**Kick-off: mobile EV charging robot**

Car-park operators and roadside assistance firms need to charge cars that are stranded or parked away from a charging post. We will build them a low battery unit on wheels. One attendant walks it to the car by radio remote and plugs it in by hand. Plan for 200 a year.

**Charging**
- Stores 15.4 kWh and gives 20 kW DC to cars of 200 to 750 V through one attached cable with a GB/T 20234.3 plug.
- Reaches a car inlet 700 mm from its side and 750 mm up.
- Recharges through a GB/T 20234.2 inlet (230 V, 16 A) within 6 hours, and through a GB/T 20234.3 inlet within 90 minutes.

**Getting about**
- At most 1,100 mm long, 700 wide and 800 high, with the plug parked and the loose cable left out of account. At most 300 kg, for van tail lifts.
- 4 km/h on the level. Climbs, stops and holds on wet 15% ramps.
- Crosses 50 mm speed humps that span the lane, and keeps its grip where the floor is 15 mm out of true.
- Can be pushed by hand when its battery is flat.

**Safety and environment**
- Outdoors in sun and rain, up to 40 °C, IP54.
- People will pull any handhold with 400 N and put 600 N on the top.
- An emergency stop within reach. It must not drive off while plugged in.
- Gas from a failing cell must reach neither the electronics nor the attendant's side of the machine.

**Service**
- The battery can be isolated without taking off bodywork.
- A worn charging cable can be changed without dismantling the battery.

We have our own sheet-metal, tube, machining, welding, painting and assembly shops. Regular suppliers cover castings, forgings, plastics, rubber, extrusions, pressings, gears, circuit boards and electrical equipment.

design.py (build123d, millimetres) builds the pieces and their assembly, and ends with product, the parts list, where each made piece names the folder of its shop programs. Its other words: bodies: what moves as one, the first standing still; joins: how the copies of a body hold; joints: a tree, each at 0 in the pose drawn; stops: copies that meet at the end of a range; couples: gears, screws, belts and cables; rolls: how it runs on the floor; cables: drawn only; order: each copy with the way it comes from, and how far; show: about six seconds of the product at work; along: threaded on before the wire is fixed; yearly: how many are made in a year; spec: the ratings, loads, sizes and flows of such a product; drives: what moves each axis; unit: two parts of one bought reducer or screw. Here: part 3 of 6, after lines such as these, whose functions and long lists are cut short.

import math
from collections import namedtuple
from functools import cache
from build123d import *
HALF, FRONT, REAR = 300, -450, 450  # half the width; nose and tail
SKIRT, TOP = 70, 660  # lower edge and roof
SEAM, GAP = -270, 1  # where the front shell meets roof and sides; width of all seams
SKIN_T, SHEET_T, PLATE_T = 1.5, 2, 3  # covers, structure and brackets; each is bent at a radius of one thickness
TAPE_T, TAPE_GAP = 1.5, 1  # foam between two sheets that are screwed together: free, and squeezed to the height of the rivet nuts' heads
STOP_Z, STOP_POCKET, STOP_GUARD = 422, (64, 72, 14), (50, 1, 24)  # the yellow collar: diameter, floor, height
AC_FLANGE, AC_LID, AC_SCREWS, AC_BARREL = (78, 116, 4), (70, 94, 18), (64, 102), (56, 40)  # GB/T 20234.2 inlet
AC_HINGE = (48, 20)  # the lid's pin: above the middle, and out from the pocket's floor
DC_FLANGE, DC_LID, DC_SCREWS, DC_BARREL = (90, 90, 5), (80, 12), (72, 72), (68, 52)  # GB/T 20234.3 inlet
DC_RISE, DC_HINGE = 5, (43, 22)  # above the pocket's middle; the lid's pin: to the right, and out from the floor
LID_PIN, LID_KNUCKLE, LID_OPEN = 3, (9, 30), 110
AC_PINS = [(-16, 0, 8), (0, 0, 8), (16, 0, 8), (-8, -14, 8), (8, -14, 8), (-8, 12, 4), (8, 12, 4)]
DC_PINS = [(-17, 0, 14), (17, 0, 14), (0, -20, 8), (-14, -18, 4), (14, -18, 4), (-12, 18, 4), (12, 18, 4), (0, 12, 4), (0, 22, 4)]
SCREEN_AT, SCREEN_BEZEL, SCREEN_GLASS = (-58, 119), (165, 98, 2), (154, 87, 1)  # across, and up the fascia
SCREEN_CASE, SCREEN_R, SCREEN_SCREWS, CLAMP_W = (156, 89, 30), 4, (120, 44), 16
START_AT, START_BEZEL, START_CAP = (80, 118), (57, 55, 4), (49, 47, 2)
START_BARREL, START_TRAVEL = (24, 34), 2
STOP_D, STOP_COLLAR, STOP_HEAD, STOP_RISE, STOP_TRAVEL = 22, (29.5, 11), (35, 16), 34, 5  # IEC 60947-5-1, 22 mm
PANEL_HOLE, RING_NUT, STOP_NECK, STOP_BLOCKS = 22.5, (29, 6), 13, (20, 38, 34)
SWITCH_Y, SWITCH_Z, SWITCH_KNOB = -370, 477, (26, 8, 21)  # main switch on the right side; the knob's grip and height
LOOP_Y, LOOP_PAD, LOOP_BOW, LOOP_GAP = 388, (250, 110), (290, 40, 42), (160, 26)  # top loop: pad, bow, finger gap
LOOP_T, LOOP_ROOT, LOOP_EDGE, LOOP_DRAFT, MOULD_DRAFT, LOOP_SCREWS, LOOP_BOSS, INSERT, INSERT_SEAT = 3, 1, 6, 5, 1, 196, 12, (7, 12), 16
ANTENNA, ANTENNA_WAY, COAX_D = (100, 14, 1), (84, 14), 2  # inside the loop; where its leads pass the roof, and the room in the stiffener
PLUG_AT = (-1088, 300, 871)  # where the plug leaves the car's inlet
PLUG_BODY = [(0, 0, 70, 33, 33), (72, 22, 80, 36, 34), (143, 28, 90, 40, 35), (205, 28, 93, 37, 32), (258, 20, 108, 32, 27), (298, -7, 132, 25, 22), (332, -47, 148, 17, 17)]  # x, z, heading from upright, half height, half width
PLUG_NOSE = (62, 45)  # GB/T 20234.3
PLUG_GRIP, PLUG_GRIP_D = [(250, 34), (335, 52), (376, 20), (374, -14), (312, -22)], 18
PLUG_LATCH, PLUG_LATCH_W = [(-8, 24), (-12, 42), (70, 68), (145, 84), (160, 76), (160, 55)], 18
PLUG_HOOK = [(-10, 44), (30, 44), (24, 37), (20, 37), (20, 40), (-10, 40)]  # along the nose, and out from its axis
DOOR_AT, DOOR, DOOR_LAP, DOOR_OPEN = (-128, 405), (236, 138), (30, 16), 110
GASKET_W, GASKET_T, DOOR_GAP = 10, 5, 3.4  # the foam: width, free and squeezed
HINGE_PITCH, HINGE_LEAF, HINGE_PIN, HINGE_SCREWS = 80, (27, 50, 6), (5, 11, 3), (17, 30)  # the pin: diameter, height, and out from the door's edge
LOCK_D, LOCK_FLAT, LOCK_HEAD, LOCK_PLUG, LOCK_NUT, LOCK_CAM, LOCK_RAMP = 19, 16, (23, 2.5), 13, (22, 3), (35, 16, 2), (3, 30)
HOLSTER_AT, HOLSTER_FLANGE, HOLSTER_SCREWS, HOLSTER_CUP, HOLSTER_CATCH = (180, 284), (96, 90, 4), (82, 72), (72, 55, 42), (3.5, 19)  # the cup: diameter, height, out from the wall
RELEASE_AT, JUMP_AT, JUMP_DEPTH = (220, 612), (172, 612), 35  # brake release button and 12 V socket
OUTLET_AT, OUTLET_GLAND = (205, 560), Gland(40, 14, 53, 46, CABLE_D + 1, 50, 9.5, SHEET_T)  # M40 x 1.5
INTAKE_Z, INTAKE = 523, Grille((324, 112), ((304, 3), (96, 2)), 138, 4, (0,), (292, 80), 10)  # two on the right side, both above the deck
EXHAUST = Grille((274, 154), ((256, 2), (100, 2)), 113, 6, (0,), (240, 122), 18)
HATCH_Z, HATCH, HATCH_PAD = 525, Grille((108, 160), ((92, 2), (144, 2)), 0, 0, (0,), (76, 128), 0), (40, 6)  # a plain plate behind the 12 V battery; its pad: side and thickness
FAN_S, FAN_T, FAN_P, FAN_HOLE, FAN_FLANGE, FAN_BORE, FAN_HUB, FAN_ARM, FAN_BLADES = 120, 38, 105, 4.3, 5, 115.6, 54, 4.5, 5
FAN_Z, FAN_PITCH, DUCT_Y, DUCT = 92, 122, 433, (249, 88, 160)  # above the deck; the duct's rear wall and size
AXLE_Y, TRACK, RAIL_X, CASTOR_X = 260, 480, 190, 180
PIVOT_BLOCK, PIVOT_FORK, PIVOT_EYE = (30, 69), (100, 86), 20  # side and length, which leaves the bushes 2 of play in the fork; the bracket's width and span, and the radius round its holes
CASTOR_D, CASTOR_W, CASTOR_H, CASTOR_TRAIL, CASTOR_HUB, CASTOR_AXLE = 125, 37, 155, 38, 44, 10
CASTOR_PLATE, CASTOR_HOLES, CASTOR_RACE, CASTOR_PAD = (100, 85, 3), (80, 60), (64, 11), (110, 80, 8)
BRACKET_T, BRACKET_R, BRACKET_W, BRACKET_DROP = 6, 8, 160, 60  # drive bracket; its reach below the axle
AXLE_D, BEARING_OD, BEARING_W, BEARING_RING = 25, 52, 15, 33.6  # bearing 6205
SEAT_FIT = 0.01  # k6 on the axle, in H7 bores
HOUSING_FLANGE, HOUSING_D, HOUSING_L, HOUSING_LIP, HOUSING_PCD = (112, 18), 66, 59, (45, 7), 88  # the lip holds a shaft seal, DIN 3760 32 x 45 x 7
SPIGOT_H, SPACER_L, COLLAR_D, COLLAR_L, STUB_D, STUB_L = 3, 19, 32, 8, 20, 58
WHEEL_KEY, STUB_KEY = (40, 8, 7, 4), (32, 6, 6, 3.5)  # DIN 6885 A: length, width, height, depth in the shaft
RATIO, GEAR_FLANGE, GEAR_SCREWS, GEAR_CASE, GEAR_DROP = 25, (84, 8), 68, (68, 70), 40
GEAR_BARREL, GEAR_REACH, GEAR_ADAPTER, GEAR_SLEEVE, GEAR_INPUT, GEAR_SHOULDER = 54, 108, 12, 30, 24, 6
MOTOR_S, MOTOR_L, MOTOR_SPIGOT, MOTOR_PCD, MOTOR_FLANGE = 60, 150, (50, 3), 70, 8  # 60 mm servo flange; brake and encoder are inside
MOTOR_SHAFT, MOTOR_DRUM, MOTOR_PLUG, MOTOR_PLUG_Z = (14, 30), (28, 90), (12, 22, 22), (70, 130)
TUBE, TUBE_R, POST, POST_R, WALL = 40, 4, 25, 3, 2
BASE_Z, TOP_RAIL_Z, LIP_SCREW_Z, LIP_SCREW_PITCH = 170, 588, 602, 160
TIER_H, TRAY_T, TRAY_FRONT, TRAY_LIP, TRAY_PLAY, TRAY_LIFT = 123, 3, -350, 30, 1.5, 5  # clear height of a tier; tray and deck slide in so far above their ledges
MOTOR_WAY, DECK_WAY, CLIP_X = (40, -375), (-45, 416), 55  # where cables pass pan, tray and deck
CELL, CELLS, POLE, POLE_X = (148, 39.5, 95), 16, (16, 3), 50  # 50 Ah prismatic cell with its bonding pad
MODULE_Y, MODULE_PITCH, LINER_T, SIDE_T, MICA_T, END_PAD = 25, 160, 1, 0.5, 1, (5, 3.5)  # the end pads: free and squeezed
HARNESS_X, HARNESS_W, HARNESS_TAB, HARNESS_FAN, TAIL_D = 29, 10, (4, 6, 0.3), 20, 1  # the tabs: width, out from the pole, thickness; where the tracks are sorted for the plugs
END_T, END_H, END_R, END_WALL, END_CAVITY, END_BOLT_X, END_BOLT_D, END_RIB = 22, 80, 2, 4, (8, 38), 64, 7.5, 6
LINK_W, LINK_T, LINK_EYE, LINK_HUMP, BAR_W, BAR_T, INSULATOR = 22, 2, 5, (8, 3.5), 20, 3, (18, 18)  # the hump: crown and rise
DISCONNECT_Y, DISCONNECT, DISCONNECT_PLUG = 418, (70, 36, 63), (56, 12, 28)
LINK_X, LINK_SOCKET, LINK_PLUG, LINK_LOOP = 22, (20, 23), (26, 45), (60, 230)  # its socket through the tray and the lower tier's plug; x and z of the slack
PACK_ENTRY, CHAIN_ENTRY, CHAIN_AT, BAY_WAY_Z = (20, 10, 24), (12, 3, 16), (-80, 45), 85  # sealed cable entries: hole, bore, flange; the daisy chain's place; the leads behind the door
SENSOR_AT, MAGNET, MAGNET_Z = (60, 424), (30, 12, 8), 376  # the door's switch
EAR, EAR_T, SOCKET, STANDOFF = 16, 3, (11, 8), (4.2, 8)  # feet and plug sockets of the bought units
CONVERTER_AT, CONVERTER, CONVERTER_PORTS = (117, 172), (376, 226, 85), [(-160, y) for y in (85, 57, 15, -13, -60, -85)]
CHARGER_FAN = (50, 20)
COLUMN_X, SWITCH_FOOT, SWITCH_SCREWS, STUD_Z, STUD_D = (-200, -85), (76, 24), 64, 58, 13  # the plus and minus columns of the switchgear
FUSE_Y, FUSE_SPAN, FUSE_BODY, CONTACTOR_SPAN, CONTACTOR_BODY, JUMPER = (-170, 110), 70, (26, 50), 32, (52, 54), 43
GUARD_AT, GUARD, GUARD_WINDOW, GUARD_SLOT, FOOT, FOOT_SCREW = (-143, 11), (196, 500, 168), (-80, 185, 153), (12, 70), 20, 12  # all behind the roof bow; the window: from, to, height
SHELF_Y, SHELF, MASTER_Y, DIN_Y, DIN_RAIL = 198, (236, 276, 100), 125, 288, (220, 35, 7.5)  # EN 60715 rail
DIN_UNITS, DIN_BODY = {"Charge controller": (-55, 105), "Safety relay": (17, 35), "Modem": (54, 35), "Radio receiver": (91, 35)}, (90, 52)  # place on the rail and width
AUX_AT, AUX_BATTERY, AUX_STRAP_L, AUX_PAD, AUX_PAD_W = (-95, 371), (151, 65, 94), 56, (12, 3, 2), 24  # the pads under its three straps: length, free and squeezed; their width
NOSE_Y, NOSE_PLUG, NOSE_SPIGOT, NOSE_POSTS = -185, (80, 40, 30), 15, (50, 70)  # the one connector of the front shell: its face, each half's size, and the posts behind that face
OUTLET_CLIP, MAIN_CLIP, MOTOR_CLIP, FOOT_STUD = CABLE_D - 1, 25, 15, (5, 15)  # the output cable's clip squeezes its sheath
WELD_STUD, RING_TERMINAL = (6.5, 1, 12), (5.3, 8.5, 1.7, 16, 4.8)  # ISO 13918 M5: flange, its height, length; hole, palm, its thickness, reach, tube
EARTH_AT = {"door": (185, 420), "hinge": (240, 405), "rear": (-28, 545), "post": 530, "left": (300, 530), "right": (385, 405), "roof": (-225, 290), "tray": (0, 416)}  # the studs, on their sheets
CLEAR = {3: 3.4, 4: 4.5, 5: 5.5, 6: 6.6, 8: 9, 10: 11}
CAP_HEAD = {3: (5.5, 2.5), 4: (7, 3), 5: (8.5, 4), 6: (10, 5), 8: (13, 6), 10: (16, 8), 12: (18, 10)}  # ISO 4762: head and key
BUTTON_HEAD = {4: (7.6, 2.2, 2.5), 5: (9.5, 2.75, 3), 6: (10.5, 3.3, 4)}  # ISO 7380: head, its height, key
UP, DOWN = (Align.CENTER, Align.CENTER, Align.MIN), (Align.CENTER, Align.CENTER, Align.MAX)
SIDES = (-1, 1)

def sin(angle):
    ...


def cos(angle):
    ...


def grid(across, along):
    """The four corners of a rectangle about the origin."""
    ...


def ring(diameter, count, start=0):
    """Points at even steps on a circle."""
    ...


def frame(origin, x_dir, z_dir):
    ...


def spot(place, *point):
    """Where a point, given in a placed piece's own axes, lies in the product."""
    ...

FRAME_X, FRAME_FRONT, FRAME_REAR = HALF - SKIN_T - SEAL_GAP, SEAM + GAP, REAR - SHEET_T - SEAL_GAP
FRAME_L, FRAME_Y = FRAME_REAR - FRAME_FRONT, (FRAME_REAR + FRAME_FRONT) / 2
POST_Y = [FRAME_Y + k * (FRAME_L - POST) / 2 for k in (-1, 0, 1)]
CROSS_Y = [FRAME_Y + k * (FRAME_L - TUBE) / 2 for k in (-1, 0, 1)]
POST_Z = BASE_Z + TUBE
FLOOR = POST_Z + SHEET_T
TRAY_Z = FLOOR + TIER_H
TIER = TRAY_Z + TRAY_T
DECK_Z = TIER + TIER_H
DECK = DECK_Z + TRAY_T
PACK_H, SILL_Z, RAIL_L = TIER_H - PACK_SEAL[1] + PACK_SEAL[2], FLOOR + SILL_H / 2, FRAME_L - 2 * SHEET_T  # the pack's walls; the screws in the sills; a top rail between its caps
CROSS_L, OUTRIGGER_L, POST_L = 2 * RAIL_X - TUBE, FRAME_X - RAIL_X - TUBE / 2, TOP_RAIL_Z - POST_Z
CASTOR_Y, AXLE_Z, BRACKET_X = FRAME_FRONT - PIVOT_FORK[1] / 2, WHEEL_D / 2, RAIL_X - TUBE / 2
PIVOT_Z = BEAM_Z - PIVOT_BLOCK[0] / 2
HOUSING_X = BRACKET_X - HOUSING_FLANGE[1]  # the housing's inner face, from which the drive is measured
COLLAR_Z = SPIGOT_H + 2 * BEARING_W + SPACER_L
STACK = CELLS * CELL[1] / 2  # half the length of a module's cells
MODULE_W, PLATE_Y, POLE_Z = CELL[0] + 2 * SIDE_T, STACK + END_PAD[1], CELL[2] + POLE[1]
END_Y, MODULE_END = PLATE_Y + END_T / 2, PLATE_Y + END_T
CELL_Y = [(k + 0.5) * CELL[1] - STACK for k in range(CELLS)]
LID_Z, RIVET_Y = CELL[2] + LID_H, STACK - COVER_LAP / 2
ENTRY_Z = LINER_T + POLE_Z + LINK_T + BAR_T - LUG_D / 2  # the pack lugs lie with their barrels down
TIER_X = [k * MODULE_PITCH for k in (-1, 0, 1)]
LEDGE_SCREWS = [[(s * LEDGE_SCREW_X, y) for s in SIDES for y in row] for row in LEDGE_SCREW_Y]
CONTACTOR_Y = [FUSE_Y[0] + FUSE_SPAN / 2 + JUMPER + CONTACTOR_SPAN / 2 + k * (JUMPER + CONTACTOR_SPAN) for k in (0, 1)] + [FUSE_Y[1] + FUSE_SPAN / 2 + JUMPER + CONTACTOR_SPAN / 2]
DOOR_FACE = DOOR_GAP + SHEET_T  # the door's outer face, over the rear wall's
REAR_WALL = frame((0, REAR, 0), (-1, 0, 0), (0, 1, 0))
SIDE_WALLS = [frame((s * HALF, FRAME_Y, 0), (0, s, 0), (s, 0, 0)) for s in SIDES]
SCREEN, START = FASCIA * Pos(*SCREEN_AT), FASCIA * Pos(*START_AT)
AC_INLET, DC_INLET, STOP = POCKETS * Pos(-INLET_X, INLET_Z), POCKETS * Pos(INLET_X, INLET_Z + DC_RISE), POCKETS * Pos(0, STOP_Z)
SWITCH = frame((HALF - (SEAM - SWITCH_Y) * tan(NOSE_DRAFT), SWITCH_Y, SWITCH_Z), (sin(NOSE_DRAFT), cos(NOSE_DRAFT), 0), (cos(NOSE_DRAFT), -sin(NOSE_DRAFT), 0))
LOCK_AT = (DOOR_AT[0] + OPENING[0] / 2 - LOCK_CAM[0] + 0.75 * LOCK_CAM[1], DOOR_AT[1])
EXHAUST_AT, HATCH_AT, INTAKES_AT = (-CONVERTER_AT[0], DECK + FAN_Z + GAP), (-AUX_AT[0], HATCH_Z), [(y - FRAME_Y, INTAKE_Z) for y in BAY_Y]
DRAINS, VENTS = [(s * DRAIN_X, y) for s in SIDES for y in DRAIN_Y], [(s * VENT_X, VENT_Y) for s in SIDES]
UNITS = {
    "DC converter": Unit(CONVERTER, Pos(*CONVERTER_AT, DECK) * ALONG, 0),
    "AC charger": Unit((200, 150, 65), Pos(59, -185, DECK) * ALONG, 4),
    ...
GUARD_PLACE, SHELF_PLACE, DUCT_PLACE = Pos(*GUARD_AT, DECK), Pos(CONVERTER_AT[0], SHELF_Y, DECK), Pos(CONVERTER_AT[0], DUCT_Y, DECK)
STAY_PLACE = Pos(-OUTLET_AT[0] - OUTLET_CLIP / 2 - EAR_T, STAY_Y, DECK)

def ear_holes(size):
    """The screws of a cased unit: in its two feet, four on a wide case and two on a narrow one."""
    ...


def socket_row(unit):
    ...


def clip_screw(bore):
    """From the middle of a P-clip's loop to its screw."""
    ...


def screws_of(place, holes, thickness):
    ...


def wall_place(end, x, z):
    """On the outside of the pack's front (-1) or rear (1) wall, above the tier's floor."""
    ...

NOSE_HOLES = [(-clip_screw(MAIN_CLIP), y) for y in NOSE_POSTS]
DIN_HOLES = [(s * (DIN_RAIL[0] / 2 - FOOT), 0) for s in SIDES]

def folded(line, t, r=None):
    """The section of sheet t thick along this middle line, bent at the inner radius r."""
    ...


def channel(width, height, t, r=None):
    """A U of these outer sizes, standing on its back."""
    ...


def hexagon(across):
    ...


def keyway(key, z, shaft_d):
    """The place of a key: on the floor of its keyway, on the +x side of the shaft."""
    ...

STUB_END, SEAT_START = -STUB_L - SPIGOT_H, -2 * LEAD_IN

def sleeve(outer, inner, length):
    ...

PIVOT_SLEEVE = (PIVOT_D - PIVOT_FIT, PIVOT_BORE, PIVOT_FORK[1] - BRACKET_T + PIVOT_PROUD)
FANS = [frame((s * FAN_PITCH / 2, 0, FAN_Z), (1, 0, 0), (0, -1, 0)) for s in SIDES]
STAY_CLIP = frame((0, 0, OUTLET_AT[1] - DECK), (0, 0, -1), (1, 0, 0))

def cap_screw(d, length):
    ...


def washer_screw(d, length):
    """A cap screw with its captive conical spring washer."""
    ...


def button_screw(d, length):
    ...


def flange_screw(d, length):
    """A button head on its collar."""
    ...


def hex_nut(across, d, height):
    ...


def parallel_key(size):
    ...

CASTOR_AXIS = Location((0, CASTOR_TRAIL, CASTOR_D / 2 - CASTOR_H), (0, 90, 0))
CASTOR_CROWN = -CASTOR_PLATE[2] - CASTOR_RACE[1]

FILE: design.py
@cache
def make_castor_fork():
    t, (race, high) = CASTOR_PLATE[2], CASTOR_RACE
    with BuildPart() as fork:
        extrude(Plane.XZ * Pos(0, CASTOR_CROWN) * Rot(0, 0, 180) * channel(CASTOR_HUB + 2 * t, CASTOR_H, t), amount=CASTOR_D, both=True)
        with BuildSketch(Plane.YZ):
            with Locations((CASTOR_TRAIL, CASTOR_D / 2 - CASTOR_H)):
                Circle(1.3 * CASTOR_AXLE)
            with Locations((0, CASTOR_CROWN - high / 2)):
                Rectangle(race, high)
            make_hull()
        extrude(amount=CASTOR_D, both=True, mode=Mode.INTERSECT)
        with Locations((0, 0, CASTOR_CROWN)):  # lower ball race
            Cone(race / 2, 0.46 * race, high / 2, align=UP)
            Hole(CASTOR_AXLE / 2 + 1.1, high)
        with Locations(CASTOR_AXIS):
            Cylinder(CASTOR_AXLE / 2, CASTOR_HUB + 2 * t)
        for s in SIDES:  # the axle bolt's head and nut
            extrude(Plane(CASTOR_AXIS).offset(s * (CASTOR_HUB / 2 + t)) * hexagon(1.6 * CASTOR_AXLE), amount=s * 0.65 * CASTOR_AXLE)
    return fork.part


@cache
def make_castor_wheel():
    with BuildPart() as wheel:
        Cylinder(CASTOR_D / 2, CASTOR_W)
        fillet(wheel.edges().filter_by(GeomType.CIRCLE), CASTOR_W / 6)
        with Locations(*[(0, 0, s * CASTOR_W / 2) for s in SIDES]):
            Cylinder(CASTOR_D / 3, 0.6 * CASTOR_W, mode=Mode.SUBTRACT)
        Cylinder(CASTOR_AXLE + 1, CASTOR_HUB - 0.4)
        Hole(CASTOR_AXLE / 2 + 0.1)
    return wheel.part


# Gearbox and motor
MOTOR_FACE = frame((GEAR_REACH, 0, -GEAR_DROP), (0, 0, -1), (1, 0, 0))  # in the drive's axes; the motor's x points inboard
MOTOR_HOLES = ring(MOTOR_PCD, 4, 45)
MOTOR_KEY = (20, 5, 5, 3)  # DIN 6885 A


def hub_keyway(key, shaft_d, length):
    """The room for a key in a hub that stands on z = 0."""
    with BuildPart() as room:
        Box(shaft_d / 2 + key[2] - key[3] + 0.3, key[1], length, align=(Align.MIN, Align.CENTER, Align.MIN))
        Cylinder(shaft_d / 2, length, align=UP)
    return room.part


@cache
def make_gearbox_case():
    with BuildPart() as case:
        with BuildSketch():
            RectangleRounded(GEAR_FLANGE[0], GEAR_FLANGE[0], GEAR_FLANGE[1])
        extrude(amount=-GEAR_FLANGE[1])
        with GridLocations(GEAR_SCREWS, GEAR_SCREWS, 2, 2):
            Hole(CLEAR[6] / 2)
        Cylinder(GEAR_CASE[0] / 2, GEAR_CASE[1], align=DOWN)
        add(sleeve(BEARING_OD - 4 * SEAT_FIT, HOUSING_LIP[0], SPIGOT_H))
        with Locations(MOTOR_FACE):
            Cylinder(GEAR_BARREL / 2, GEAR_REACH, align=DOWN)
            Box(MOTOR_S, MOTOR_S, GEAR_ADAPTER, align=DOWN)
            Hole(MOTOR_SPIGOT[0] / 2, MOTOR_SPIGOT[1] + 0.5)
            Hole(GEAR_INPUT / 2 - 2, GEAR_REACH)
            with Locations((0, 0, -GEAR_SHOULDER)):
                Cylinder(GEAR_INPUT / 2 + 0.1, GEAR_REACH - GEAR_SHOULDER, align=DOWN, mode=Mode.SUBTRACT)
            with Locations(*MOTOR_HOLES):
                Hole(5 / 2, GEAR_ADAPTER)  # M5
        Hole(GEAR_SLEEVE / 2 + 0.1, GEAR_CASE[1] - 2 * SPIGOT_H)
    return case.part


@cache
def make_gearbox_output():
    """A hollow shaft, which sits on the stub axle."""
    with BuildPart() as output:
        with Locations((0, 0, STUB_END - 2)):
            Cylinder(GEAR_SLEEVE / 2, STUB_L, align=UP)
            add(hub_keyway(STUB_KEY, STUB_D, STUB_L), mode=Mode.SUBTRACT)
    return output.part


@cache
def make_gearbox_input():
    """In the motor's axes."""
    start = GEAR_SHOULDER + 0.1
    with BuildPart() as hub:
        with Locations((0, 0, -start)):
            Cylinder(GEAR_INPUT / 2, GEAR_REACH - start - GEAR_SLEEVE / 2 - 0.5, align=DOWN)
        with Locations((0, 0, -MOTOR_SHAFT[1] - 1)):
            add(hub_keyway(MOTOR_KEY, MOTOR_SHAFT[0], MOTOR_SHAFT[1]), mode=Mode.SUBTRACT)
    return hub.part


MOTOR_PORTS = [(MOTOR_S / 2 + MOTOR_PLUG[0], 0, z) for z in MOTOR_PLUG_Z]

@cache
def make_motor_stator():
    with BuildPart() as stator:
        with BuildSketch():
            RectangleRounded(MOTOR_S, MOTOR_S, 3)
        extrude(amount=MOTOR_L)
        with Locations(*[(*hole, MOTOR_FLANGE) for hole in MOTOR_HOLES]):  # flutes, for the screws and the driver
            Box(CAP_HEAD[5][0] + 3, CAP_HEAD[5][0] + 3, MOTOR_L, align=UP, mode=Mode.SUBTRACT)
            Hole(CLEAR[5] / 2)
        Cylinder(MOTOR_SPIGOT[0] / 2 - SEAT_FIT, MOTOR_SPIGOT[1], align=DOWN)
        with Locations(*MOTOR_PORTS):
            Box(*MOTOR_PLUG, align=(Align.MAX, Align.CENTER, Align.CENTER))
        Hole(MOTOR_SHAFT[0] / 2 + 0.1, MOTOR_L - MOTOR_FLANGE)
        with Locations((0, 0, MOTOR_L / 2)):
            Cylinder(MOTOR_DRUM[0] / 2 + 0.5, MOTOR_DRUM[1] + 0.4, mode=Mode.SUBTRACT)
    return stator.part


@cache
def make_motor_rotor():
    """With its drum and key."""
    tail = MOTOR_L - MOTOR_FLANGE - GAP
    with BuildPart() as rotor:
        with Locations((0, 0, tail)):
            Cylinder(MOTOR_SHAFT[0] / 2, tail + MOTOR_SHAFT[1], align=DOWN)
        with Locations((0, 0, MOTOR_L / 2)):
            Cylinder(MOTOR_DRUM[0] / 2, MOTOR_DRUM[1])
        with Locations(keyway(MOTOR_KEY, -0.6 * MOTOR_SHAFT[1], MOTOR_SHAFT[0])):
            add(parallel_key(MOTOR_KEY))
    return rotor.part


# Front fittings; each bears on its panel at z = 0
@cache
def make_screen_case():
    with BuildPart() as case:
        with BuildSketch():
            RectangleRounded(*SCREEN_BEZEL[:2], 3)
        extrude(amount=SCREEN_BEZEL[2])
        with BuildSketch():
            RectangleRounded(*SCREEN_CASE[:2], SCREEN_R)
        extrude(amount=-SCREEN_CASE[2])
        with Locations((0, 0, SCREEN_BEZEL[2])):
            Box(*SCREEN_GLASS, align=DOWN, mode=Mode.SUBTRACT)
        with Locations((0, 0, -SCREEN_CASE[2])):
            Cylinder(SOCKET[0] / 2, SOCKET[1], align=DOWN)
            with GridLocations(*SCREEN_SCREWS, 2, 2):
                Hole(4 / 2, 10)  # M4
    return case.part


@cache
def make_screen_face():
    with BuildPart() as face:
        with Locations((0, 0, SCREEN_BEZEL[2])):
            Box(*SCREEN_GLASS, align=DOWN)
    return face.part


@cache
def make_screen_gasket():
    with BuildPart() as gasket:
        with BuildSketch():
            RectangleRounded(*SCREEN_BEZEL[:2], 3)
            RectangleRounded(*SCREEN_CASE[:2], SCREEN_R, mode=Mode.SUBTRACT)
        extrude(amount=-TAPE_T)
    return gasket.part


@cache
def make_start_body():
    with BuildPart() as body:
        with BuildSketch():
            RectangleRounded(*START_BEZEL[:2], 3)
        extrude(amount=START_BEZEL[2] + 1)
        Cylinder(START_BARREL[0] / 2, START_BARREL[1], align=DOWN)
        with BuildSketch(Plane.XY.offset(1)):
            RectangleRounded(START_CAP[0] + 0.4, START_CAP[1] + 0.4, 2.2)
        extrude(amount=START_BEZEL[2], mode=Mode.SUBTRACT)
        Hole(START_BARREL[0] / 4 + 0.1, START_BARREL[1] / 2)
    return body.part


@cache
def make_start_cap():
    with BuildPart() as cap:
        with BuildSketch(Plane.XY.offset(1 + START_TRAVEL)):
            RectangleRounded(*START_CAP[:2], 2)
        extrude(amount=START_CAP[2])
        with Locations((0, 0, 1 + START_TRAVEL)):
            Cylinder(START_BARREL[0] / 4, START_BARREL[1] / 2, align=DOWN)
    return cap.part


@cache
def make_start_nut():
    return hex_nut(START_BARREL[0] + 6, START_BARREL[0], RING_NUT[1])


@cache
def make_operator_body():
    """Collar and threaded neck of a 22 mm operator, with the guide of its stem."""
    with BuildPart() as body:
        Cylinder(STOP_COLLAR[0] / 2, STOP_COLLAR[1], align=UP)
        fillet(body.edges().group_by(Axis.Z)[-1], 1.2)
        Cylinder(STOP_D / 2, STOP_NECK, align=DOWN)
        with Locations((0, 0, STOP_COLLAR[1])):
            Hole(0.4 * STOP_D + 0.15, 2 * STOP_TRAVEL)
    return body.part


@cache
def make_operator_nut():
    return hex_nut(RING_NUT[0] - 2, STOP_D, RING_NUT[1])


@cache
def make_operator_contacts():
    with BuildPart() as contacts:
        with Locations((0, 0, -STOP_NECK)):
            Box(STOP_COLLAR[0], STOP_COLLAR[0], RING_NUT[1], align=DOWN)
            Box(*STOP_BLOCKS, align=DOWN)
    return contacts.part


@cache
def make_stop_head():
    with BuildPart() as head:
        with Locations((0, 0, STOP_RISE)):
            Cylinder(STOP_HEAD[0] / 2, STOP_HEAD[1], align=DOWN)
            fillet(head.edges().group_by(Axis.Z)[-1], STOP_HEAD[1] / 2)
        with Locations((0, 0, STOP_COLLAR[1] - STOP_TRAVEL)):
            Cylinder(0.4 * STOP_D, STOP_HEAD[1], align=UP)
    return head.part


@cache
def make_stop_collar():
    d, floor, height = STOP_GUARD
    with BuildPart() as collar:
        add(sleeve(d, d - 4 * SHEET_T, height))
        add(sleeve(d, PANEL_HOLE, floor))
    return collar.part


@cache
def make_release_head():
    with BuildPart() as head:
        with Locations((0, 0, STOP_COLLAR[1] - STOP_TRAVEL)):
            Cylinder(0.4 * STOP_D, 2 * STOP_TRAVEL, align=UP)
        fillet(head.edges().group_by(Axis.Z)[-1], 2)
    return head.part


@cache
def make_jump_socket():
    """With its cap on."""
    with BuildPart() as socket_:
        Cylinder(STOP_COLLAR[0] / 2, STOP_COLLAR[1], align=UP)
        fillet(socket_.edges().group_by(Axis.Z)[-1], 3)
        Cylinder(STOP_D / 2, STOP_NECK, align=DOWN)
        Cylinder(0.4 * STOP_D, JUMP_DEPTH, align=DOWN)
    return socket_.part


@cache
def make_switch_knob():
    with BuildPart() as knob:
        with Locations((0, 0, STOP_COLLAR[1])):
            Cylinder(0.4 * STOP_D, STOP_TRAVEL, align=DOWN)
            Cylinder(SWITCH_KNOB[0] / 2, STOP_TRAVEL, align=UP)
        with BuildSketch(Plane.XY.offset(STOP_COLLAR[1])):
            SlotOverall(SWITCH_KNOB[0] - 1, SWITCH_KNOB[1])
        extrude(amount=SWITCH_KNOB[2] - STOP_COLLAR[1])
        fillet(knob.edges().group_by(Axis.Z)[-1], 2)
    return knob.part


def inlet_body(flange, screws, barrel, mouth, pins, hinge):
    """Flange, mouth and contact chamber of a charging inlet, with the lugs and pin of its lid; the pin runs along the hinge's z."""
    with BuildPart() as body:
        with BuildSketch():
            RectangleRounded(*flange[:2], 8)
        extrude(amount=flange[2])
        Cylinder(barrel[0] / 2, barrel[1], align=DOWN)
        Cylinder(barrel[0] / 2 + 1, mouth, align=UP)
        with Locations((0, 0, mouth)):
            add(sleeve(barrel[0] - 4, barrel[0] - 10, barrel[1]), rotation=(180, 0, 0), mode=Mode.SUBTRACT)
            for x, y, d in pins:
                with Locations((x, y)):
                    Hole(d / 2, barrel[1] / 2)
        with GridLocations(*screws, 2, 2):
            Hole(CLEAR[4] / 2)
        with Locations(hinge):
            Cylinder(LID_PIN / 2, LID_KNUCKLE[1] + 2 * EAR_T)
            with Locations(*[(0, 0, s * (LID_KNUCKLE[1] + EAR_T + 0.4) / 2) for s in SIDES]):
                Cylinder(LID_KNUCKLE[0] / 2 - 1, EAR_T)
                Box(hinge.position.Z - 1, LID_KNUCKLE[0] - 2, EAR_T, align=(Align.MAX, Align.CENTER, Align.CENTER))
    return body.part


AC_PIN, DC_PIN = frame((0, AC_HINGE[0], AC_HINGE[1]), (0, 0, 1), (-1, 0, 0)), frame((DC_HINGE[0], 0, DC_HINGE[1]), (0, 0, 1), (0, 1, 0))
AC_MOUTH, DC_MOUTH = AC_HINGE[1] + 1, DC_HINGE[1] - 3


@cache
def make_ac_inlet_body():
    return inlet_body(AC_FLANGE, AC_SCREWS, AC_BARREL, AC_MOUTH, AC_PINS, AC_PIN)


@cache
def make_ac_inlet_lid():
    """A deep cap, hinged along its top, with ribs and a lip for the finger."""
    width, height, depth = AC_LID
    top, face = AC_HINGE[0] + LID_KNUCKLE[0] / 2, AC_MOUTH + EAR_T + 1
    with BuildPart() as lid:
        with BuildSketch(Plane.XY.offset(face)):
            with Locations((0, top - height / 2)):
                RectangleRounded(width, height, 8)
        extrude(amount=-depth)
        fillet(lid.edges().group_by(Axis.Z)[-1], EAR_T)
        with BuildSketch(Plane.XY.offset(AC_MOUTH)):
            with Locations((0, top - height / 2 + 2 * EAR_T)):
                RectangleRounded(width - 2 * EAR_T, height + 2 * EAR_T, 6)
        extrude(amount=-depth, mode=Mode.SUBTRACT)
        with Locations(AC_PIN):
            Cylinder(LID_KNUCKLE[0] / 2 + 0.4, LID_KNUCKLE[1] + 4 * EAR_T, mode=Mode.SUBTRACT)
            Cylinder(LID_KNUCKLE[0] / 2 + 0.4, LID_KNUCKLE[1])
            Hole(LID_PIN / 2 + 0.1, LID_KNUCKLE[1])
        with GridLocations(*AC_SCREWS, 2, 2):  # room for the screws
            Hole(BUTTON_HEAD[4][0] / 2 + 0.5)
        for y, length in ((0, width / 4), (-height / 7, width / 2.5), (top - height + 3 * EAR_T, width / 2)):
            with Locations((0, y, face)):
                Box(length, EAR_T, EAR_T)
        with Locations((0, top / 2, face)):
            Cylinder(EAR_T, EAR_T)
    return lid.part


@cache
def make_dc_inlet_body():
    return inlet_body(DC_FLANGE, DC_SCREWS, DC_BARREL, DC_MOUTH, DC_PINS, DC_PIN)


@cache
def make_dc_inlet_lid():
    """A round cap, hinged at its right, with three ribs."""
    d, depth = DC_LID
    face = DC_MOUTH + depth * 0.75
    with BuildPart() as lid:
        with Locations((0, 0, face)):
            Cylinder(d / 2 - 1, depth, align=DOWN)
        fillet(lid.edges().group_by(Axis.Z)[-1], 4)
        with Locations((0, 0, DC_MOUTH)):
            Cylinder(DC_BARREL[0] / 2 + 2, depth, align=DOWN, mode=Mode.SUBTRACT)
        with Locations(DC_PIN):
            Cylinder(LID_KNUCKLE[0] / 2, LID_KNUCKLE[1])
            Box(LID_KNUCKLE[0] / 2, 2 * LID_KNUCKLE[0], LID_KNUCKLE[1], align=(Align.MIN, Align.MAX, Align.CENTER))
            Hole(LID_PIN / 2 + 0.1, LID_KNUCKLE[1])
        with Locations(*[(0, k * d / 10, face) for k in (-3, 2, 3)]):
            Box(d / 2.5, EAR_T, EAR_T)
    return lid.part


def plug_section(x, z, angle):
    return Plane((x, 0, z), (0, 1, 0), (sin(angle), 0, cos(angle)))


@cache
def make_charging_plug():
    """About the point where it leaves the car; x runs back toward the cable."""
    with BuildPart() as plug:
        for x, z, angle, half_height, half_width in PLUG_BODY:
            with BuildSketch(plug_section(x, z, angle)):
                Ellipse(half_width, half_height)
        loft()
        with Locations(plug_section(*PLUG_BODY[0][:3]).location):
            Cylinder(PLUG_NOSE[0] / 2, PLUG_NOSE[1], align=DOWN)
            for x, y, d in DC_PINS:
                with Locations((x, y, -PLUG_NOSE[1])):
                    Hole(d / 2, PLUG_NOSE[1] / 2)
        with BuildLine(Plane.XZ) as bow:
            FilletPolyline(*PLUG_GRIP, radius=PLUG_GRIP_D)
        with BuildSketch(Plane(bow.line @ 0, z_dir=bow.line % 0)):
            Circle(PLUG_GRIP_D / 2)
        sweep(path=bow.line)
        with BuildSketch(Plane.XZ) as latch:
            Polygon(*PLUG_LATCH[::-1], align=None)
            fillet(latch.vertices(), 4)
        extrude(amount=PLUG_LATCH_W / 2, both=True)
        with BuildSketch(Plane.XZ):
            Polygon(*[(-along, out) for along, out in PLUG_HOOK], align=None, rotation=90 - PLUG_BODY[0][2])
        extrude(amount=PLUG_LATCH_W / 3, both=True)
    return plug.part


# Rear fittings
HINGE_AXIS = frame((0, 0, HINGE_PIN[1]), (1, 0, 0), (0, -1, 0))


def hinge_leaf(side, knuckles):
    """A leaf on the wall (side -1) or on the door (1), with its knuckles: their middles and lengths."""
    (reach, length, t), r = HINGE_LEAF, HINGE_PIN[0]
    low = DOOR_FACE if side > 0 else 0
    with BuildPart() as leaf:
        with Locations((side * (reach + r + 0.5) / 2, 0, low)):
            Box(reach - r - 0.5, length, t, align=UP)
        for y, long in knuckles:
            with Locations(HINGE_AXIS * Pos(0, 0, y)):
                Cylinder(r, long)
            with Locations((side * (r + 2) / 2, y, low)):
                Box(r, long, HINGE_PIN[1] - low, align=UP)
        with Locations(*[(side * HINGE_SCREWS[0], s * HINGE_SCREWS[1] / 2) for s in SIDES]):
            Hole(CLEAR[5] / 2)
        with Locations(HINGE_AXIS):
            Cylinder(r / 2 + 0.05 * (side > 0), length, mode=Mode.SUBTRACT if side > 0 else Mode.ADD)
    return leaf.part


@cache
def make_hinge_wall_leaf():
    return hinge_leaf(-1, [(s * HINGE_LEAF[1] * 3 / 8, HINGE_LEAF[1] / 4) for s in SIDES])


@cache
def make_hinge_door_leaf():
    return hinge_leaf(1, [(0, HINGE_LEAF[1] / 2 - 0.4)])


LOCK_GRIP = DOOR_FACE + SHEET_T


@cache
def make_lock_barrel():
    with BuildPart() as barrel:
        Cylinder(LOCK_D / 2, LOCK_GRIP - 0.2, align=DOWN)
        Box(LOCK_D, LOCK_FLAT, 2 * LOCK_GRIP, mode=Mode.INTERSECT)
        Cylinder(LOCK_HEAD[0] / 2, LOCK_HEAD[1], align=UP)
        chamfer(barrel.edges().group_by(Axis.Z)[-1], 1)
        Hole(LOCK_PLUG / 2 + 0.05)
    return barrel.part


@cache
def make_lock_cam():
    """The ramp round its cam draws the door onto the gasket."""
    (reach, width, t), (rise, slope) = LOCK_CAM, LOCK_RAMP
    with BuildPart() as cam:
        with BuildSketch(Plane.XY.offset(-LOCK_GRIP - rise)) as blade:
            with Locations(((reach - width / 2) / 2, 0)):
                SlotCenterToCenter(reach - width / 2, width)
        extrude(amount=-t)
        extrude(blade.sketch, amount=rise, taper=90 - slope)
        with Locations((0, 0, LOCK_HEAD[1])):
            Cylinder(LOCK_PLUG / 2, LOCK_HEAD[1] + LOCK_GRIP + rise, align=DOWN)
            Box(t, width / 2, LOCK_GRIP, mode=Mode.SUBTRACT)  # keyway
    return cam.part


@cache
def make_lock_nut():
    return hex_nut(LOCK_NUT[0], LOCK_D, LOCK_NUT[1])


@cache
def make_door_magnet():
    with BuildPart() as magnet:
        Box(*MAGNET, align=DOWN)
    return magnet.part


@cache
def make_plug_holster():
    """An upright cup with a drain, a catch for the plug's latch, and a socket behind its flange."""
    (d, height, stand), (catch, down) = HOLSTER_CUP, HOLSTER_CATCH
    with BuildPart() as holster:
        with BuildSketch():
            RectangleRounded(*HOLSTER_FLANGE[:2], 8)
        extrude(amount=HOLSTER_FLANGE[2])
        Box(d / 2, height, stand, align=UP)
        Cylinder(SOCKET[0] / 2, SOCKET[1], align=DOWN)
        with Locations(frame((0, height / 2, stand), (1, 0, 0), (0, 1, 0))):
            Cylinder(d / 2, height, align=DOWN)
            with Locations((d / 2, 0, -down)):
                Box(2 * catch, PLUG_LATCH_W, 2 * catch, align=UP)
            Hole(PLUG_NOSE[0] / 2 + 0.5, PLUG_NOSE[1] + GAP)
            Hole(EAR_T)
        with GridLocations(*HOLSTER_SCREWS, 2, 2):
            Hole(CLEAR[5] / 2, 2 * HOLSTER_FLANGE[2])
    return holster.part


@cache
def make_antenna():
    """Stuck under the crown of the top loop, about the loop's own origin."""
    (length, width, t), (span, _, height) = ANTENNA, LOOP_BOW
    radius = (span ** 2 / 4 + height ** 2) / (2 * height)
    with BuildPart() as antenna:
        with BuildSketch(Plane.XZ):
            with Locations((0, height - radius)):
                Circle(radius - LOOP_T)
                Circle(radius - LOOP_T - t, mode=Mode.SUBTRACT)
            Rectangle(length, 2 * height, mode=Mode.INTERSECT)
        extrude(amount=width / 2, both=True)
    return antenna.part


@cache
def make_intake_filter():
    with BuildPart() as mat:
        Box(*[side - 2 * GAP for side in INTAKE.window], INTAKE.filter_t, align=DOWN)
    return mat.part


@cache
def make_exhaust_filter():
    """Its sealed rim presses on the fan duct, so that no hot air comes back; it gives over the screw heads."""
    with BuildPart() as pad:
        Box(*[side - 2 * GAP for side in EXHAUST.window], EXHAUST.filter_t, align=DOWN)
        with Locations(*[(s * FAN_PITCH / 2 + x, y - GAP, -EXHAUST.filter_t) for s in SIDES for x, y in grid(FAN_P, FAN_P)]):
            Hole(CAP_HEAD[4][0] / 2 + 0.5, EXHAUST.filter_t / 2)
    return pad.part


@cache
def make_fan_frame():
    """It blows toward -z."""
    with BuildPart() as fan:
        with BuildSketch(Plane.XY, Plane.XY.offset(FAN_T - FAN_FLANGE)):
            RectangleRounded(FAN_S, FAN_S, 6)
        extrude(amount=FAN_FLANGE)
        Cylinder(FAN_S / 2 - 0.2, FAN_T, align=UP)
        Hole(FAN_BORE / 2)
        Cylinder(FAN_HUB / 2, FAN_ARM, align=UP)
        Box(FAN_BORE + 1, FAN_ARM, FAN_ARM, align=UP)
        Box(FAN_ARM, FAN_BORE + 1, FAN_ARM, align=UP)
        with GridLocations(FAN_P, FAN_P, 2, 2):
            Hole(FAN_HOLE / 2)
    return fan.part


@cache
def make_fan_rotor():
    height = FAN_T - FAN_ARM - 1
    with BuildPart() as rotor:
        with Locations((0, 0, FAN_ARM + 0.4 + height / 2)):
            Cylinder(FAN_HUB / 2, height)
            with PolarLocations((FAN_HUB + FAN_BORE) / 4 - 7, FAN_BLADES):
                Box((FAN_BORE - FAN_HUB) / 2 + 4, 1.4 * height, 1.5, rotation=(38, 0, 0))
    return rotor.part


# Cells, switchgear and cased units
@cache
def make_cell():
    with BuildPart() as cell:
        Box(*CELL, align=UP)
        with Locations(*[(s * POLE_X, 0, CELL[2]) for s in SIDES]):
            Cylinder(POLE[0] / 2, POLE[1], align=UP)
    return cell.part


@cache
def make_terminal_post():
    with BuildPart() as post:
        extrude(hexagon(INSULATOR[0]), amount=INSULATOR[1])
        Cylinder(6 / 2, 9, align=DOWN)  # M6 stud
        with Locations((0, 0, INSULATOR[1])):
            Hole(6 / 2, 11)  # M6
    return post.part


@cache
def make_mica_barrier():
    with BuildPart() as barrier:
        Box(MICA_T, 2 * STACK, CELL[2], align=(Align.MIN, Align.CENTER, Align.MIN))
    return barrier.part


@cache
def make_end_pad():
    """It insulates the end cell from its plate, takes up the stack's tolerance and lets the cells swell."""
    with BuildPart() as pad:
        Box(CELL[0], END_PAD[0], CELL[2], align=(Align.CENTER, Align.MIN, Align.MIN))
    return pad.part


HARNESS_END = CELL_Y[-1] - HARNESS_TAB[1] + HARNESS_TAB[0] / 2


@cache
def tap_harness(end):
    """A flexible circuit on its carrier, on the cells' tops: a fused nickel tab to each link and terminal bar, and two thermistors.
    Its tails leave at the module's minus (-1) or plus (1) end; at the plus end they cross, and a second layer turns the order of their tracks round."""
    (wide, shift, t), rise = HARNESS_TAB, POLE[1] + LINK_T
    taps = [(-1, y) for y in CELL_Y[::2]] + [(1, y) for y in (CELL_Y[0], *CELL_Y[1::2])]
    with BuildPart() as harness:
        with GridLocations(2 * HARNESS_X, 0, 2, 1):
            Box(HARNESS_W, 2 * HARNESS_END, rise + t, align=UP)
        Box(2 * HARNESS_X, HARNESS_W, rise, align=UP)
        with Locations((0, end * (HARNESS_END - HARNESS_FAN))):
            Box(2 * HARNESS_X, HARNESS_FAN, rise, align=UP)
        with Locations(*[(s * (HARNESS_X + POLE_X - wide) / 2, y - math.copysign(shift, y), rise) for s, y in taps]):
            Box(POLE_X - wide - HARNESS_X, wide, t, align=UP)
        with Locations(*[(HARNESS_X - HARNESS_W / 2, CELL_Y[k]) for k in (1, CELLS // 2)]):
            Box(HARNESS_W, wide, POLE[1], align=UP)
    return harness.part


def footed(size):
    """The foot plate of a cased unit."""
    with BuildPart() as plate:
        Box(size[0] + 2 * EAR, size[1], EAR_T, align=UP)
        with Locations(*ear_holes(size)):
            Hole(CLEAR[5] / 2)
    return plate.part


@cache
def cased_unit(name):
    """A case on its foot plate, with a row of keyed sockets on top and, if it is wide, cooling fins beside them."""
    unit = UNITS[name]
    length, width, height = unit.size
    with BuildPart() as case:
        add(footed(unit.size))
        with BuildSketch():
            RectangleRounded(length, width - 1, EAR_T)
        extrude(amount=height)
        with Locations(*[(*at, height) for at in socket_row(unit)]):
            Cylinder(SOCKET[0] / 2, SOCKET[1], align=UP)
        for y in range(EAR, int(width / 2) - EAR_T, SOCKET[1]):
            with Locations(*[(0, s * y, height) for s in SIDES]):
                Box(length - EAR, SHEET_T, SOCKET[1], align=UP)
    return case.part


@cache
def make_ac_charger():
    """Two fans blow down into its fins."""
    (_, width, height), (d, depth) = UNITS["AC charger"].size, CHARGER_FAN
    with BuildPart() as charger:
        add(cased_unit("AC charger"))
        with Locations(*[(0, s * (width - d - EAR_T) / 2, height) for s in SIDES]):
            Box(d, d, depth, align=UP)
            with Locations((0, 0, depth / 2)):
                add(sleeve(d - EAR_T, d / 2, depth), mode=Mode.SUBTRACT)
    return charger.part


@cache
def make_dc_converter():
    """Air goes in at -x through three fans' grilles and out at +x."""
    length, width, height = CONVERTER
    with BuildPart() as converter:
        add(footed(CONVERTER))
        Box(*CONVERTER, align=UP)
        with Locations(*[frame((0, k * width * 0.3, height / 2), (0, 1, 0), (1, 0, 0)) for k in (-1, 0, 1)]):
            with GridLocations(width / 16, 0, 4, 1):
                Box(width / 24, 0.7 * height, length, mode=Mode.SUBTRACT)
        with Locations(*[(*at, height) for at in CONVERTER_PORTS]):
            Cylinder(SOCKET[0] * 0.9, SOCKET[1], align=UP)
    return converter.part


def switch_base(span):
    """Foot and the two M6 terminals that fuses, shunts and contactors share."""
    with BuildPart() as base:
        Box(*SWITCH_FOOT, EAR_T, align=UP)
        with GridLocations(SWITCH_SCREWS, 0, 2, 1):
            Hole(CLEAR[5] / 2)
        with GridLocations(0, span, 1, 2):
            Cylinder(STUD_D / 2, STUD_Z, align=UP)
    return base.part


def with_terminals(device, span):
    with BuildPart() as tapped_:
        add(device)
        with Locations(*[(0, s * span / 2, STUD_Z) for s in SIDES]):
            Hole(6 / 2, 12)  # M6
    return tapped_.part


COIL_PORT = (0.37 * CONTACTOR_BODY[0], 0, CONTACTOR_BODY[1] + 2)


@cache
def make_contactor():
    with BuildPart() as contactor:
        add(switch_base(CONTACTOR_SPAN))
        Cylinder(CONTACTOR_BODY[0] / 2, CONTACTOR_BODY[1], align=UP)
        fillet(contactor.edges().filter_by(GeomType.CIRCLE).filter_by(lambda e: e.radius > STUD_D).group_by(Axis.Z)[-1], 2)
        with Locations(COIL_PORT):
            Box(SOCKET[1], SOCKET[0], SOCKET[1], align=DOWN)
    return with_terminals(contactor.part, CONTACTOR_SPAN)


@cache
def make_fuse():
    with BuildPart() as fuse:
        add(switch_base(FUSE_SPAN))
        Box(FUSE_BODY[0], FUSE_SPAN + 2 * STUD_D, EAR, align=UP)
        with Locations(Location((0, 0, STUD_Z - STUD_D), (90, 0, 0))):
            Cylinder(FUSE_BODY[0] / 2 - 1, FUSE_BODY[1])
            Box(STUD_D - 2, EAR_T, FUSE_SPAN)
    return with_terminals(fuse.part, FUSE_SPAN)


@cache
def make_meter():
    with BuildPart() as meter:
        add(switch_base(FUSE_SPAN))
        Box(FUSE_BODY[0], FUSE_SPAN + 2 * STUD_D, EAR, align=UP)
        Box(FUSE_BODY[1] - EAR_T, FUSE_BODY[1] - SOCKET[1], COIL_PORT[2], align=UP)
    return with_terminals(meter.part, FUSE_SPAN)


@cache
def make_disconnect_base():
    """Its keyed socket reaches down through the tray."""
    with BuildPart() as base:
        add(footed(DISCONNECT))
        Box(*DISCONNECT, align=UP)
        with Locations((LINK_X, 0)):
            Cylinder(LINK_SOCKET[0] / 2, LINK_SOCKET[1], align=DOWN)
    return base.part


@cache
def make_link_plug():
    """Its mouth lies on z = 0."""
    with BuildPart() as plug:
        Cylinder(LINK_PLUG[0] / 2, LINK_PLUG[1], align=DOWN)
        chamfer(plug.edges().group_by(Axis.Z)[0], 4)
        Hole(LINK_SOCKET[0] / 2, LINK_SOCKET[1] - 2 * TRAY_T)
    return plug.part


@cache
def make_disconnect_plug():
    with BuildPart() as plug:
        with Locations((0, DISCONNECT[1] / 2, DISCONNECT[2] - 2)):
            Box(*DISCONNECT_PLUG, align=(Align.CENTER, Align.MIN, Align.MAX))
        fillet(plug.edges().filter_by(Axis.Y), 4)
    return plug.part


@cache
def make_nose_socket():
    """Its face lies on y = 0, and its foot stands on two posts."""
    width, length, height = NOSE_PLUG
    with BuildPart() as socket_:
        Box(width, length, height, align=(Align.CENTER, Align.MIN, Align.MIN))
        Box(width, NOSE_POSTS[1] + FOOT / 2, SHEET_T, align=(Align.CENTER, Align.MIN, Align.MIN))
        with Locations((0, 0, EAR_T)):
            Box(width - 2 * EAR_T, NOSE_SPIGOT, height - 2 * EAR_T, align=(Align.CENTER, Align.MIN, Align.MIN), mode=Mode.SUBTRACT)
            Box(EAR_T, NOSE_SPIGOT, EAR_T, align=(Align.MIN, Align.MIN, Align.MIN))  # key
        with Locations(*NOSE_HOLES):
            Hole(CLEAR[5] / 2)
    return socket_.part


@cache
def make_nose_plug():
    """In the socket's axes. Every lead of the front shell ends in it; its latch is left out."""
    width, length, height = NOSE_PLUG
    with BuildPart() as plug:
        Box(width, length, height, align=(Align.CENTER, Align.MAX, Align.MIN))
        chamfer(plug.edges().group_by(Axis.Y)[0], EAR_T)
        with Locations((0, 0, EAR_T + 0.2)):
            Box(width - 2 * EAR_T - 0.4, NOSE_SPIGOT - GAP, height - 2 * EAR_T - 0.4, align=(Align.CENTER, Align.MIN, Align.MIN))
        with Locations((EAR_T / 2, 0, EAR_T)):
            Box(EAR_T + 0.4, NOSE_SPIGOT, EAR_T + 0.2, align=(Align.CENTER, Align.MIN, Align.MIN), mode=Mode.SUBTRACT)
    return plug.part


AUX_POLES = [(AUX_BATTERY[0] / 2 - FOOT, s * AUX_BATTERY[1] / 3) for s in SIDES]


@cache
def make_control_battery():
    with BuildPart() as battery:
        Box(*AUX_BATTERY, align=UP)
        fillet(battery.edges().group_by(Axis.Z)[-1], 2)
        with Locations(*[(*at, AUX_BATTERY[2]) for at in AUX_POLES]):
            Box(SOCKET[1], 6.3, 6, align=UP)
    return battery.part


@cache
def make_battery_pad():
    with BuildPart() as pad:
        Box(AUX_PAD[0], AUX_PAD_W, AUX_PAD[1], align=DOWN)
    return pad.part


@cache
def make_hatch_pad():
    """It presses the 12 V battery against its front strap; drawn as it is when free."""
    with BuildPart() as pad:
        Box(HATCH_PAD[0], *HATCH_PAD, align=DOWN)
    return pad.part


@cache
def make_din_rail():
    length, width, height = DIN_RAIL
    x = width / 2 - 4.5
    with BuildPart() as rail:
        extrude(Plane.YZ * folded([(-width / 2, height - 0.5), (-x, height - 0.5), (-x, 0.5), (x, 0.5), (x, height - 0.5), (width / 2, height - 0.5)], 1, 0.5), amount=length / 2, both=True)
        with Locations(*DIN_HOLES):
            Hole(CLEAR[5] / 2)
    return rail.part


@cache
def din_unit(width):
    """A stepped case that clips over the rail's two lips."""
    (depth, height), (_, span, rail) = DIN_BODY, DIN_RAIL
    with BuildPart() as case:
        with BuildSketch(Plane.YZ):
            with Locations((0, rail - EAR_T)):
                Rectangle(depth, 0.7 * height, align=(Align.CENTER, Align.MIN))
                Rectangle(depth / 2, height, align=(Align.CENTER, Align.MIN))
            with Locations((0, rail)):
                Rectangle(span, 1, align=(Align.CENTER, Align.MAX), mode=Mode.SUBTRACT)
                Rectangle(span - 4, rail, align=(Align.CENTER, Align.MAX), mode=Mode.SUBTRACT)
        extrude(amount=width / 2, both=True)
    return case.part


# Screws: standard, thread and length
SCREWS = {
    "Housing bolt": ("ISO4762", 10, 20), "Axle bolt": ("ISO4762", 10, 25), "Gearbox screw": ("ISO4762", 6, 20), "Motor screw": ("ISO4762", 5, 16),
    "Castor screw": ("ISO4762", 8, 12), "Clip screw": ("ISO4762", 5, 16), "Loom screw": ("ISO4762", 5, 10), "Module bolt": ("SEMS", 6, 90), "Strap screw": ("ISO4762", 6, 16),
    "Terminal screw": ("SEMS", 6, 14), "Monitor screw": ("ISO4762", 3, 8), "Master screw": ("ISO4762", 3, 8), "Frame screw": ("ISO4762", 6, 10),
    "Ledge screw": ("SEMS", 6, 12), "Pan screw": ("ISO4762", 5, 8), "Tray screw": ("ISO4762", 5, 10), "Deck screw": ("ISO4762", 5, 10),
    "Rail screw": ("ISO7380", 5, 8), "Switchgear screw": ("SEMS", 6, 12), "Fan screw": ("ISO4762", 4, 45), "Side screw": ("ISO7380-2", 5, 20),
    "Rear screw": ("ISO7380-2", 5, 20), "Lip screw": ("ISO7380-2", 5, 20), "Hatch screw": ("ISO7380", 5, 16), "Grille screw": ("ISO7380", 5, 16), "Hinge screw": ("ISO7380", 5, 10), "Holster screw": ("ISO7380", 5, 10),
    "Loop screw": ("ISO4762", 6, 16), "Handle screw": ("ISO4762", 8, 20), "Skirt screw": ("ISO7380", 4, 8), "Inlet screw": ("ISO7380", 4, 16),
    "Clamp screw": ("ISO4762", 4, 10), "Pivot bolt": ("ISO4762", 12, 110),
}


def screw(name):
    standard, d, length = SCREWS[name]
    return {"ISO4762": cap_screw, "ISO7380": button_screw, "ISO7380-2": flange_screw, "SEMS": washer_screw}[standard](d, length)


# Where the copies stand
OVER, ABOUT = Rot(180, 0, 0), Rot(0, 0, 180)


def on(places, *steps):
    """Each of these steps from each of these places."""
    return [place * step for place in places for step in steps]


def lifted(places, z):
    return on(places, Pos(0, 0, z))


def at_holes(places, holes, z, turn=Location()):
    return on(places, *[Pos(*hole, z) * turn for hole in holes])


def pointing(point, target):
    """A place at this point, with x toward the target in plan."""
    return Location(point, (0, 0, math.degrees(math.atan2(target[1] - point.Y, target[0] - point.X))))


DRIVES = [frame((s * HOUSING_X, AXLE_Y, AXLE_Z), (0, -1, 0), (s, 0, 0)) for s in SIDES]
MOTORS = on(DRIVES, MOTOR_FACE)
BEARINGS = on(DRIVES, Pos(0, 0, SPIGOT_H), Pos(0, 0, COLLAR_Z - BEARING_W))
CASTORS = [Pos(s * CASTOR_X, CASTOR_Y, CASTOR_H) for s in SIDES]
PIVOT = frame((0, CASTOR_Y, PIVOT_Z), (1, 0, 0), (0, 1, 0))
FLIPS = [Rot(0, 180, 0), Location()]  # a flat piece on the left is the right one turned over
HOOP = frame((0, FRAME_FRONT, 0), (1, 0, 0), (0, -1, 0))
MOTOR_CLIPS = [frame((s * (CLIP_X - clip_screw(MOTOR_CLIP)), CROSS_Y[0], BASE_Z - TAPE_GAP), (s, 0, 0), (0, 0, -1)) for s in SIDES]
OUTLET_CLIP_PLACE = STAY_PLACE * STAY_CLIP
TRAY, DECK_PLACE, ROOF = Pos(0, 0, TRAY_Z), Pos(0, 0, DECK_Z), Pos(0, FRAME_Y, TOP)
BASES = [Pos(x, MODULE_Y, FLOOR + LINER_T) for x in TIER_X] + [Pos(x, MODULE_Y, TIER + LINER_T) for x in TIER_X[::-1]]
MODULES = [base * Rot(0, 0, 180 * k) for k, base in enumerate(BASES)]  # in series; every other one is turned about
COVERS = [Pos(0, MODULE_Y, level + LINER_T + LID_Z) * turn for level in (FLOOR, TIER) for turn in (ABOUT, Location())]

FRONT_POLES, REAR_POLES = [[spot(base, 0, s * END_Y, POLE_Z + LINK_T) for base in BASES] for s in SIDES]
POLES = [Pos(pole) for pair in zip(FRONT_POLES, REAR_POLES) for pole in pair]
MONITORS = on(BASES, frame((0, MODULE_END + END_RIB, END_H / 2), (-1, 0, 0), (0, 1, 0)))
MASTER_PLACE = Pos(CONVERTER_AT[0], MASTER_Y, DECK + SHELF[2] - SHEET_T + STANDOFF[1])
RAIL_PLACE = Pos(CONVERTER_AT[0], DIN_Y, DECK + SHELF[2])
FAN_PLACES = on([DUCT_PLACE], *FANS)
DOOR_PLACE, LOCK = REAR_WALL * Pos(*DOOR_AT, DOOR_FACE), REAR_WALL * Pos(*LOCK_AT, DOOR_FACE)
SCREEN_BODY = SCREEN * Pos(0, 0, TAPE_GAP)
OUTLET, OPERATORS = REAR_WALL * Pos(*OUTLET_AT), [STOP * Pos(0, 0, STOP_GUARD[1]), SWITCH]
RELEASE, JUMP, HOLSTER, LOOP = REAR_WALL * Pos(*RELEASE_AT), REAR_WALL * Pos(*JUMP_AT), REAR_WALL * Pos(*HOLSTER_AT), Pos(0, LOOP_Y, TOP)
INTAKE_PLACES, (EXHAUST_PLACE, HATCH_PLACE) = screws_of(SIDE_WALLS[1], INTAKES_AT, TAPE_GAP + SKIN_T), screws_of(REAR_WALL, (EXHAUST_AT, HATCH_AT), TAPE_GAP + SKIN_T)
TIERS, SLEEVE_PLACE = [Pos(0, 0, level) for level in (FLOOR, TIER)], PIVOT * Pos(0, 0, PIVOT_FORK[1] / 2 - BRACKET_T - PIVOT_SLEEVE[2])
CHAIN_ENTRIES = on(TIERS, wall_place(1, *CHAIN_AT))
LINK_PLACE = Pos(MODULE_PITCH + LINK_X, DISCONNECT_Y, TRAY_Z - TRAY_T)
PLUG_TAIL = Pos(PLUG_AT) * plug_section(*PLUG_BODY[-1][:3]).location
INLET_HOLES = [(AC_INLET, grid(*AC_SCREWS), AC_FLANGE[2]), (DC_INLET, grid(*DC_SCREWS), DC_FLANGE[2])]

# The earth studs, each with the copy that it is welded to; z points inward, and the lead leaves along x
EARTHS = [
    ("Service door-1", frame((EARTH_AT["door"][0], REAR + DOOR_GAP, EARTH_AT["door"][1]), (-1, 0, 0), (0, -1, 0))),
    *[("Rear panel-1", frame((x, REAR - SHEET_T, z), (0, 0, 1), (0, -1, 0))) for x, z in (EARTH_AT["hinge"], EARTH_AT["rear"])],
    ("Post-3", frame((POST / 2 - FRAME_X, FRAME_REAR - POST, EARTH_AT["post"]), (0, 0, 1), (0, -1, 0))),
    ("Left panel-1", frame((SKIN_T - HALF, *EARTH_AT["left"]), (0, 0, 1), (1, 0, 0))),
    ("Right panel-1", frame((HALF - SKIN_T, *EARTH_AT["right"]), (0, 0, 1), (-1, 0, 0))),
    ("Top cover-1", frame((*EARTH_AT["roof"], TOP - SKIN_T), (1, 0, 0), (0, 0, -1))),
    ("Battery tray-1", frame((*EARTH_AT["tray"], TIER), (-1, 0, 0), (0, 0, 1))),
]
EARTH_SET = {"Earth stud": 0, "Earth terminal": WELD_STUD[1], "Earth nut": WELD_STUD[1] + RING_TERMINAL[2]}  # above the sheet

# The ten terminals of each column of the switchgear, from the front; busbars start at three of them
TERMINAL_Y = sorted([y + s * FUSE_SPAN / 2 for y in FUSE_Y for s in SIDES] + [y + s * CONTACTOR_SPAN / 2 for y in CONTACTOR_Y for s in SIDES])
PACK, BUS, CHARGE, RAW, OUT, BRIDGED = 0, 3, 5, 6, 9, (1, 3, 7)
FUSED, LINKED, METERED = 2, 4, 8  # the far ends of the busbars
TAPPED = (FUSED, LINKED, CHARGE, METERED, OUT)


def terminals(number, layers=0):
    """That terminal of the plus and of the minus column, on top of so many bars."""
    return [Pos(x, TERMINAL_Y[number], DECK + STUD_Z + layers * BAR_T) for x in COLUMN_X]


def tap_terminals(number):
    """The ring terminals of the thin leads, on top of the bar or lug; they point inward, past an upright lug."""
    return [pointing(place.position, (GUARD_AT[0], place.position.Y + (number == CHARGE) * GUARD[0] / 2)) for place in terminals(number, 1)]


AT = {
    "Base rail": [frame((s * RAIL_X, FRAME_FRONT, BASE_Z + TUBE / 2), (1, 0, 0), (0, 1, 0)) for s in SIDES],
    "Cross member": [frame((-CROSS_L / 2, y, BASE_Z + TUBE / 2), (0, 1, 0), (1, 0, 0)) for y in CROSS_Y],
    "Outrigger": [frame((s * (RAIL_X + TUBE / 2), y, BASE_Z + TUBE / 2), (0, 1, 0), (s, 0, 0)) for s in SIDES for y in CROSS_Y],
    "Post": [frame((s * (FRAME_X - POST / 2), y, POST_Z), (s, 0, 0), (0, 0, 1)) for s in SIDES for y in POST_Y],
    "Top rail": [frame((s * (FRAME_X - POST / 2), FRAME_Y + s * RAIL_L / 2, TOP_RAIL_Z + POST / 2), (s, 0, 0), (0, -s, 0)) for s in SIDES],
    "Rail cap": [frame((s * (FRAME_X - POST / 2), FRAME_Y + end * RAIL_L / 2, TOP_RAIL_Z + POST / 2), (1, 0, 0), (0, end, 0)) for s in SIDES for end in SIDES],
    "Drive bracket": [frame((s * BRACKET_X, AXLE_Y, AXLE_Z), (0, s, 0), (s, 0, 0)) for s in SIDES],
    "Ledge": [Pos(0, 0, level - PLATE_T / 2) * flip for level in (TRAY_Z, DECK_Z) for flip in FLIPS],
    "Ledge screw": [Pos(*at, level) for row, level in zip(LEDGE_SCREWS, (TIER, DECK)) for at in row],
    "Castor pad": [castor * Pos(0, 0, CASTOR_PAD[2] / 2) * flip for castor, flip in zip(CASTORS, FLIPS)],
    "Pivot bush": on([PIVOT], OVER * Pos(0, 0, PIVOT_BLOCK[1] / 2), Pos(0, 0, PIVOT_BLOCK[1] / 2)),
    "Floor grommet": [frame((s * MOTOR_WAY[0], MOTOR_WAY[1], FLOOR), (s, 0, 0), (0, 0, 1)) for s in SIDES],
    "Grommet": [Pos(*DECK_WAY, level) for level in (TIER, DECK)],
    "Drain": [Pos(*at, FLOOR) for at in DRAINS],
    "Pack vent": [Pos(*at, POST_Z) * OVER for at in VENTS],
    "Pack vent nut": [Pos(*at, FLOOR) for at in VENTS],
    "Pack entry": on(TIERS, *[wall_place(end, end * MODULE_PITCH, ENTRY_Z) for end in SIDES]),
    "Housing bolt": at_holes(DRIVES, ring(HOUSING_PCD, 4), HOUSING_FLANGE[1] + BRACKET_T),
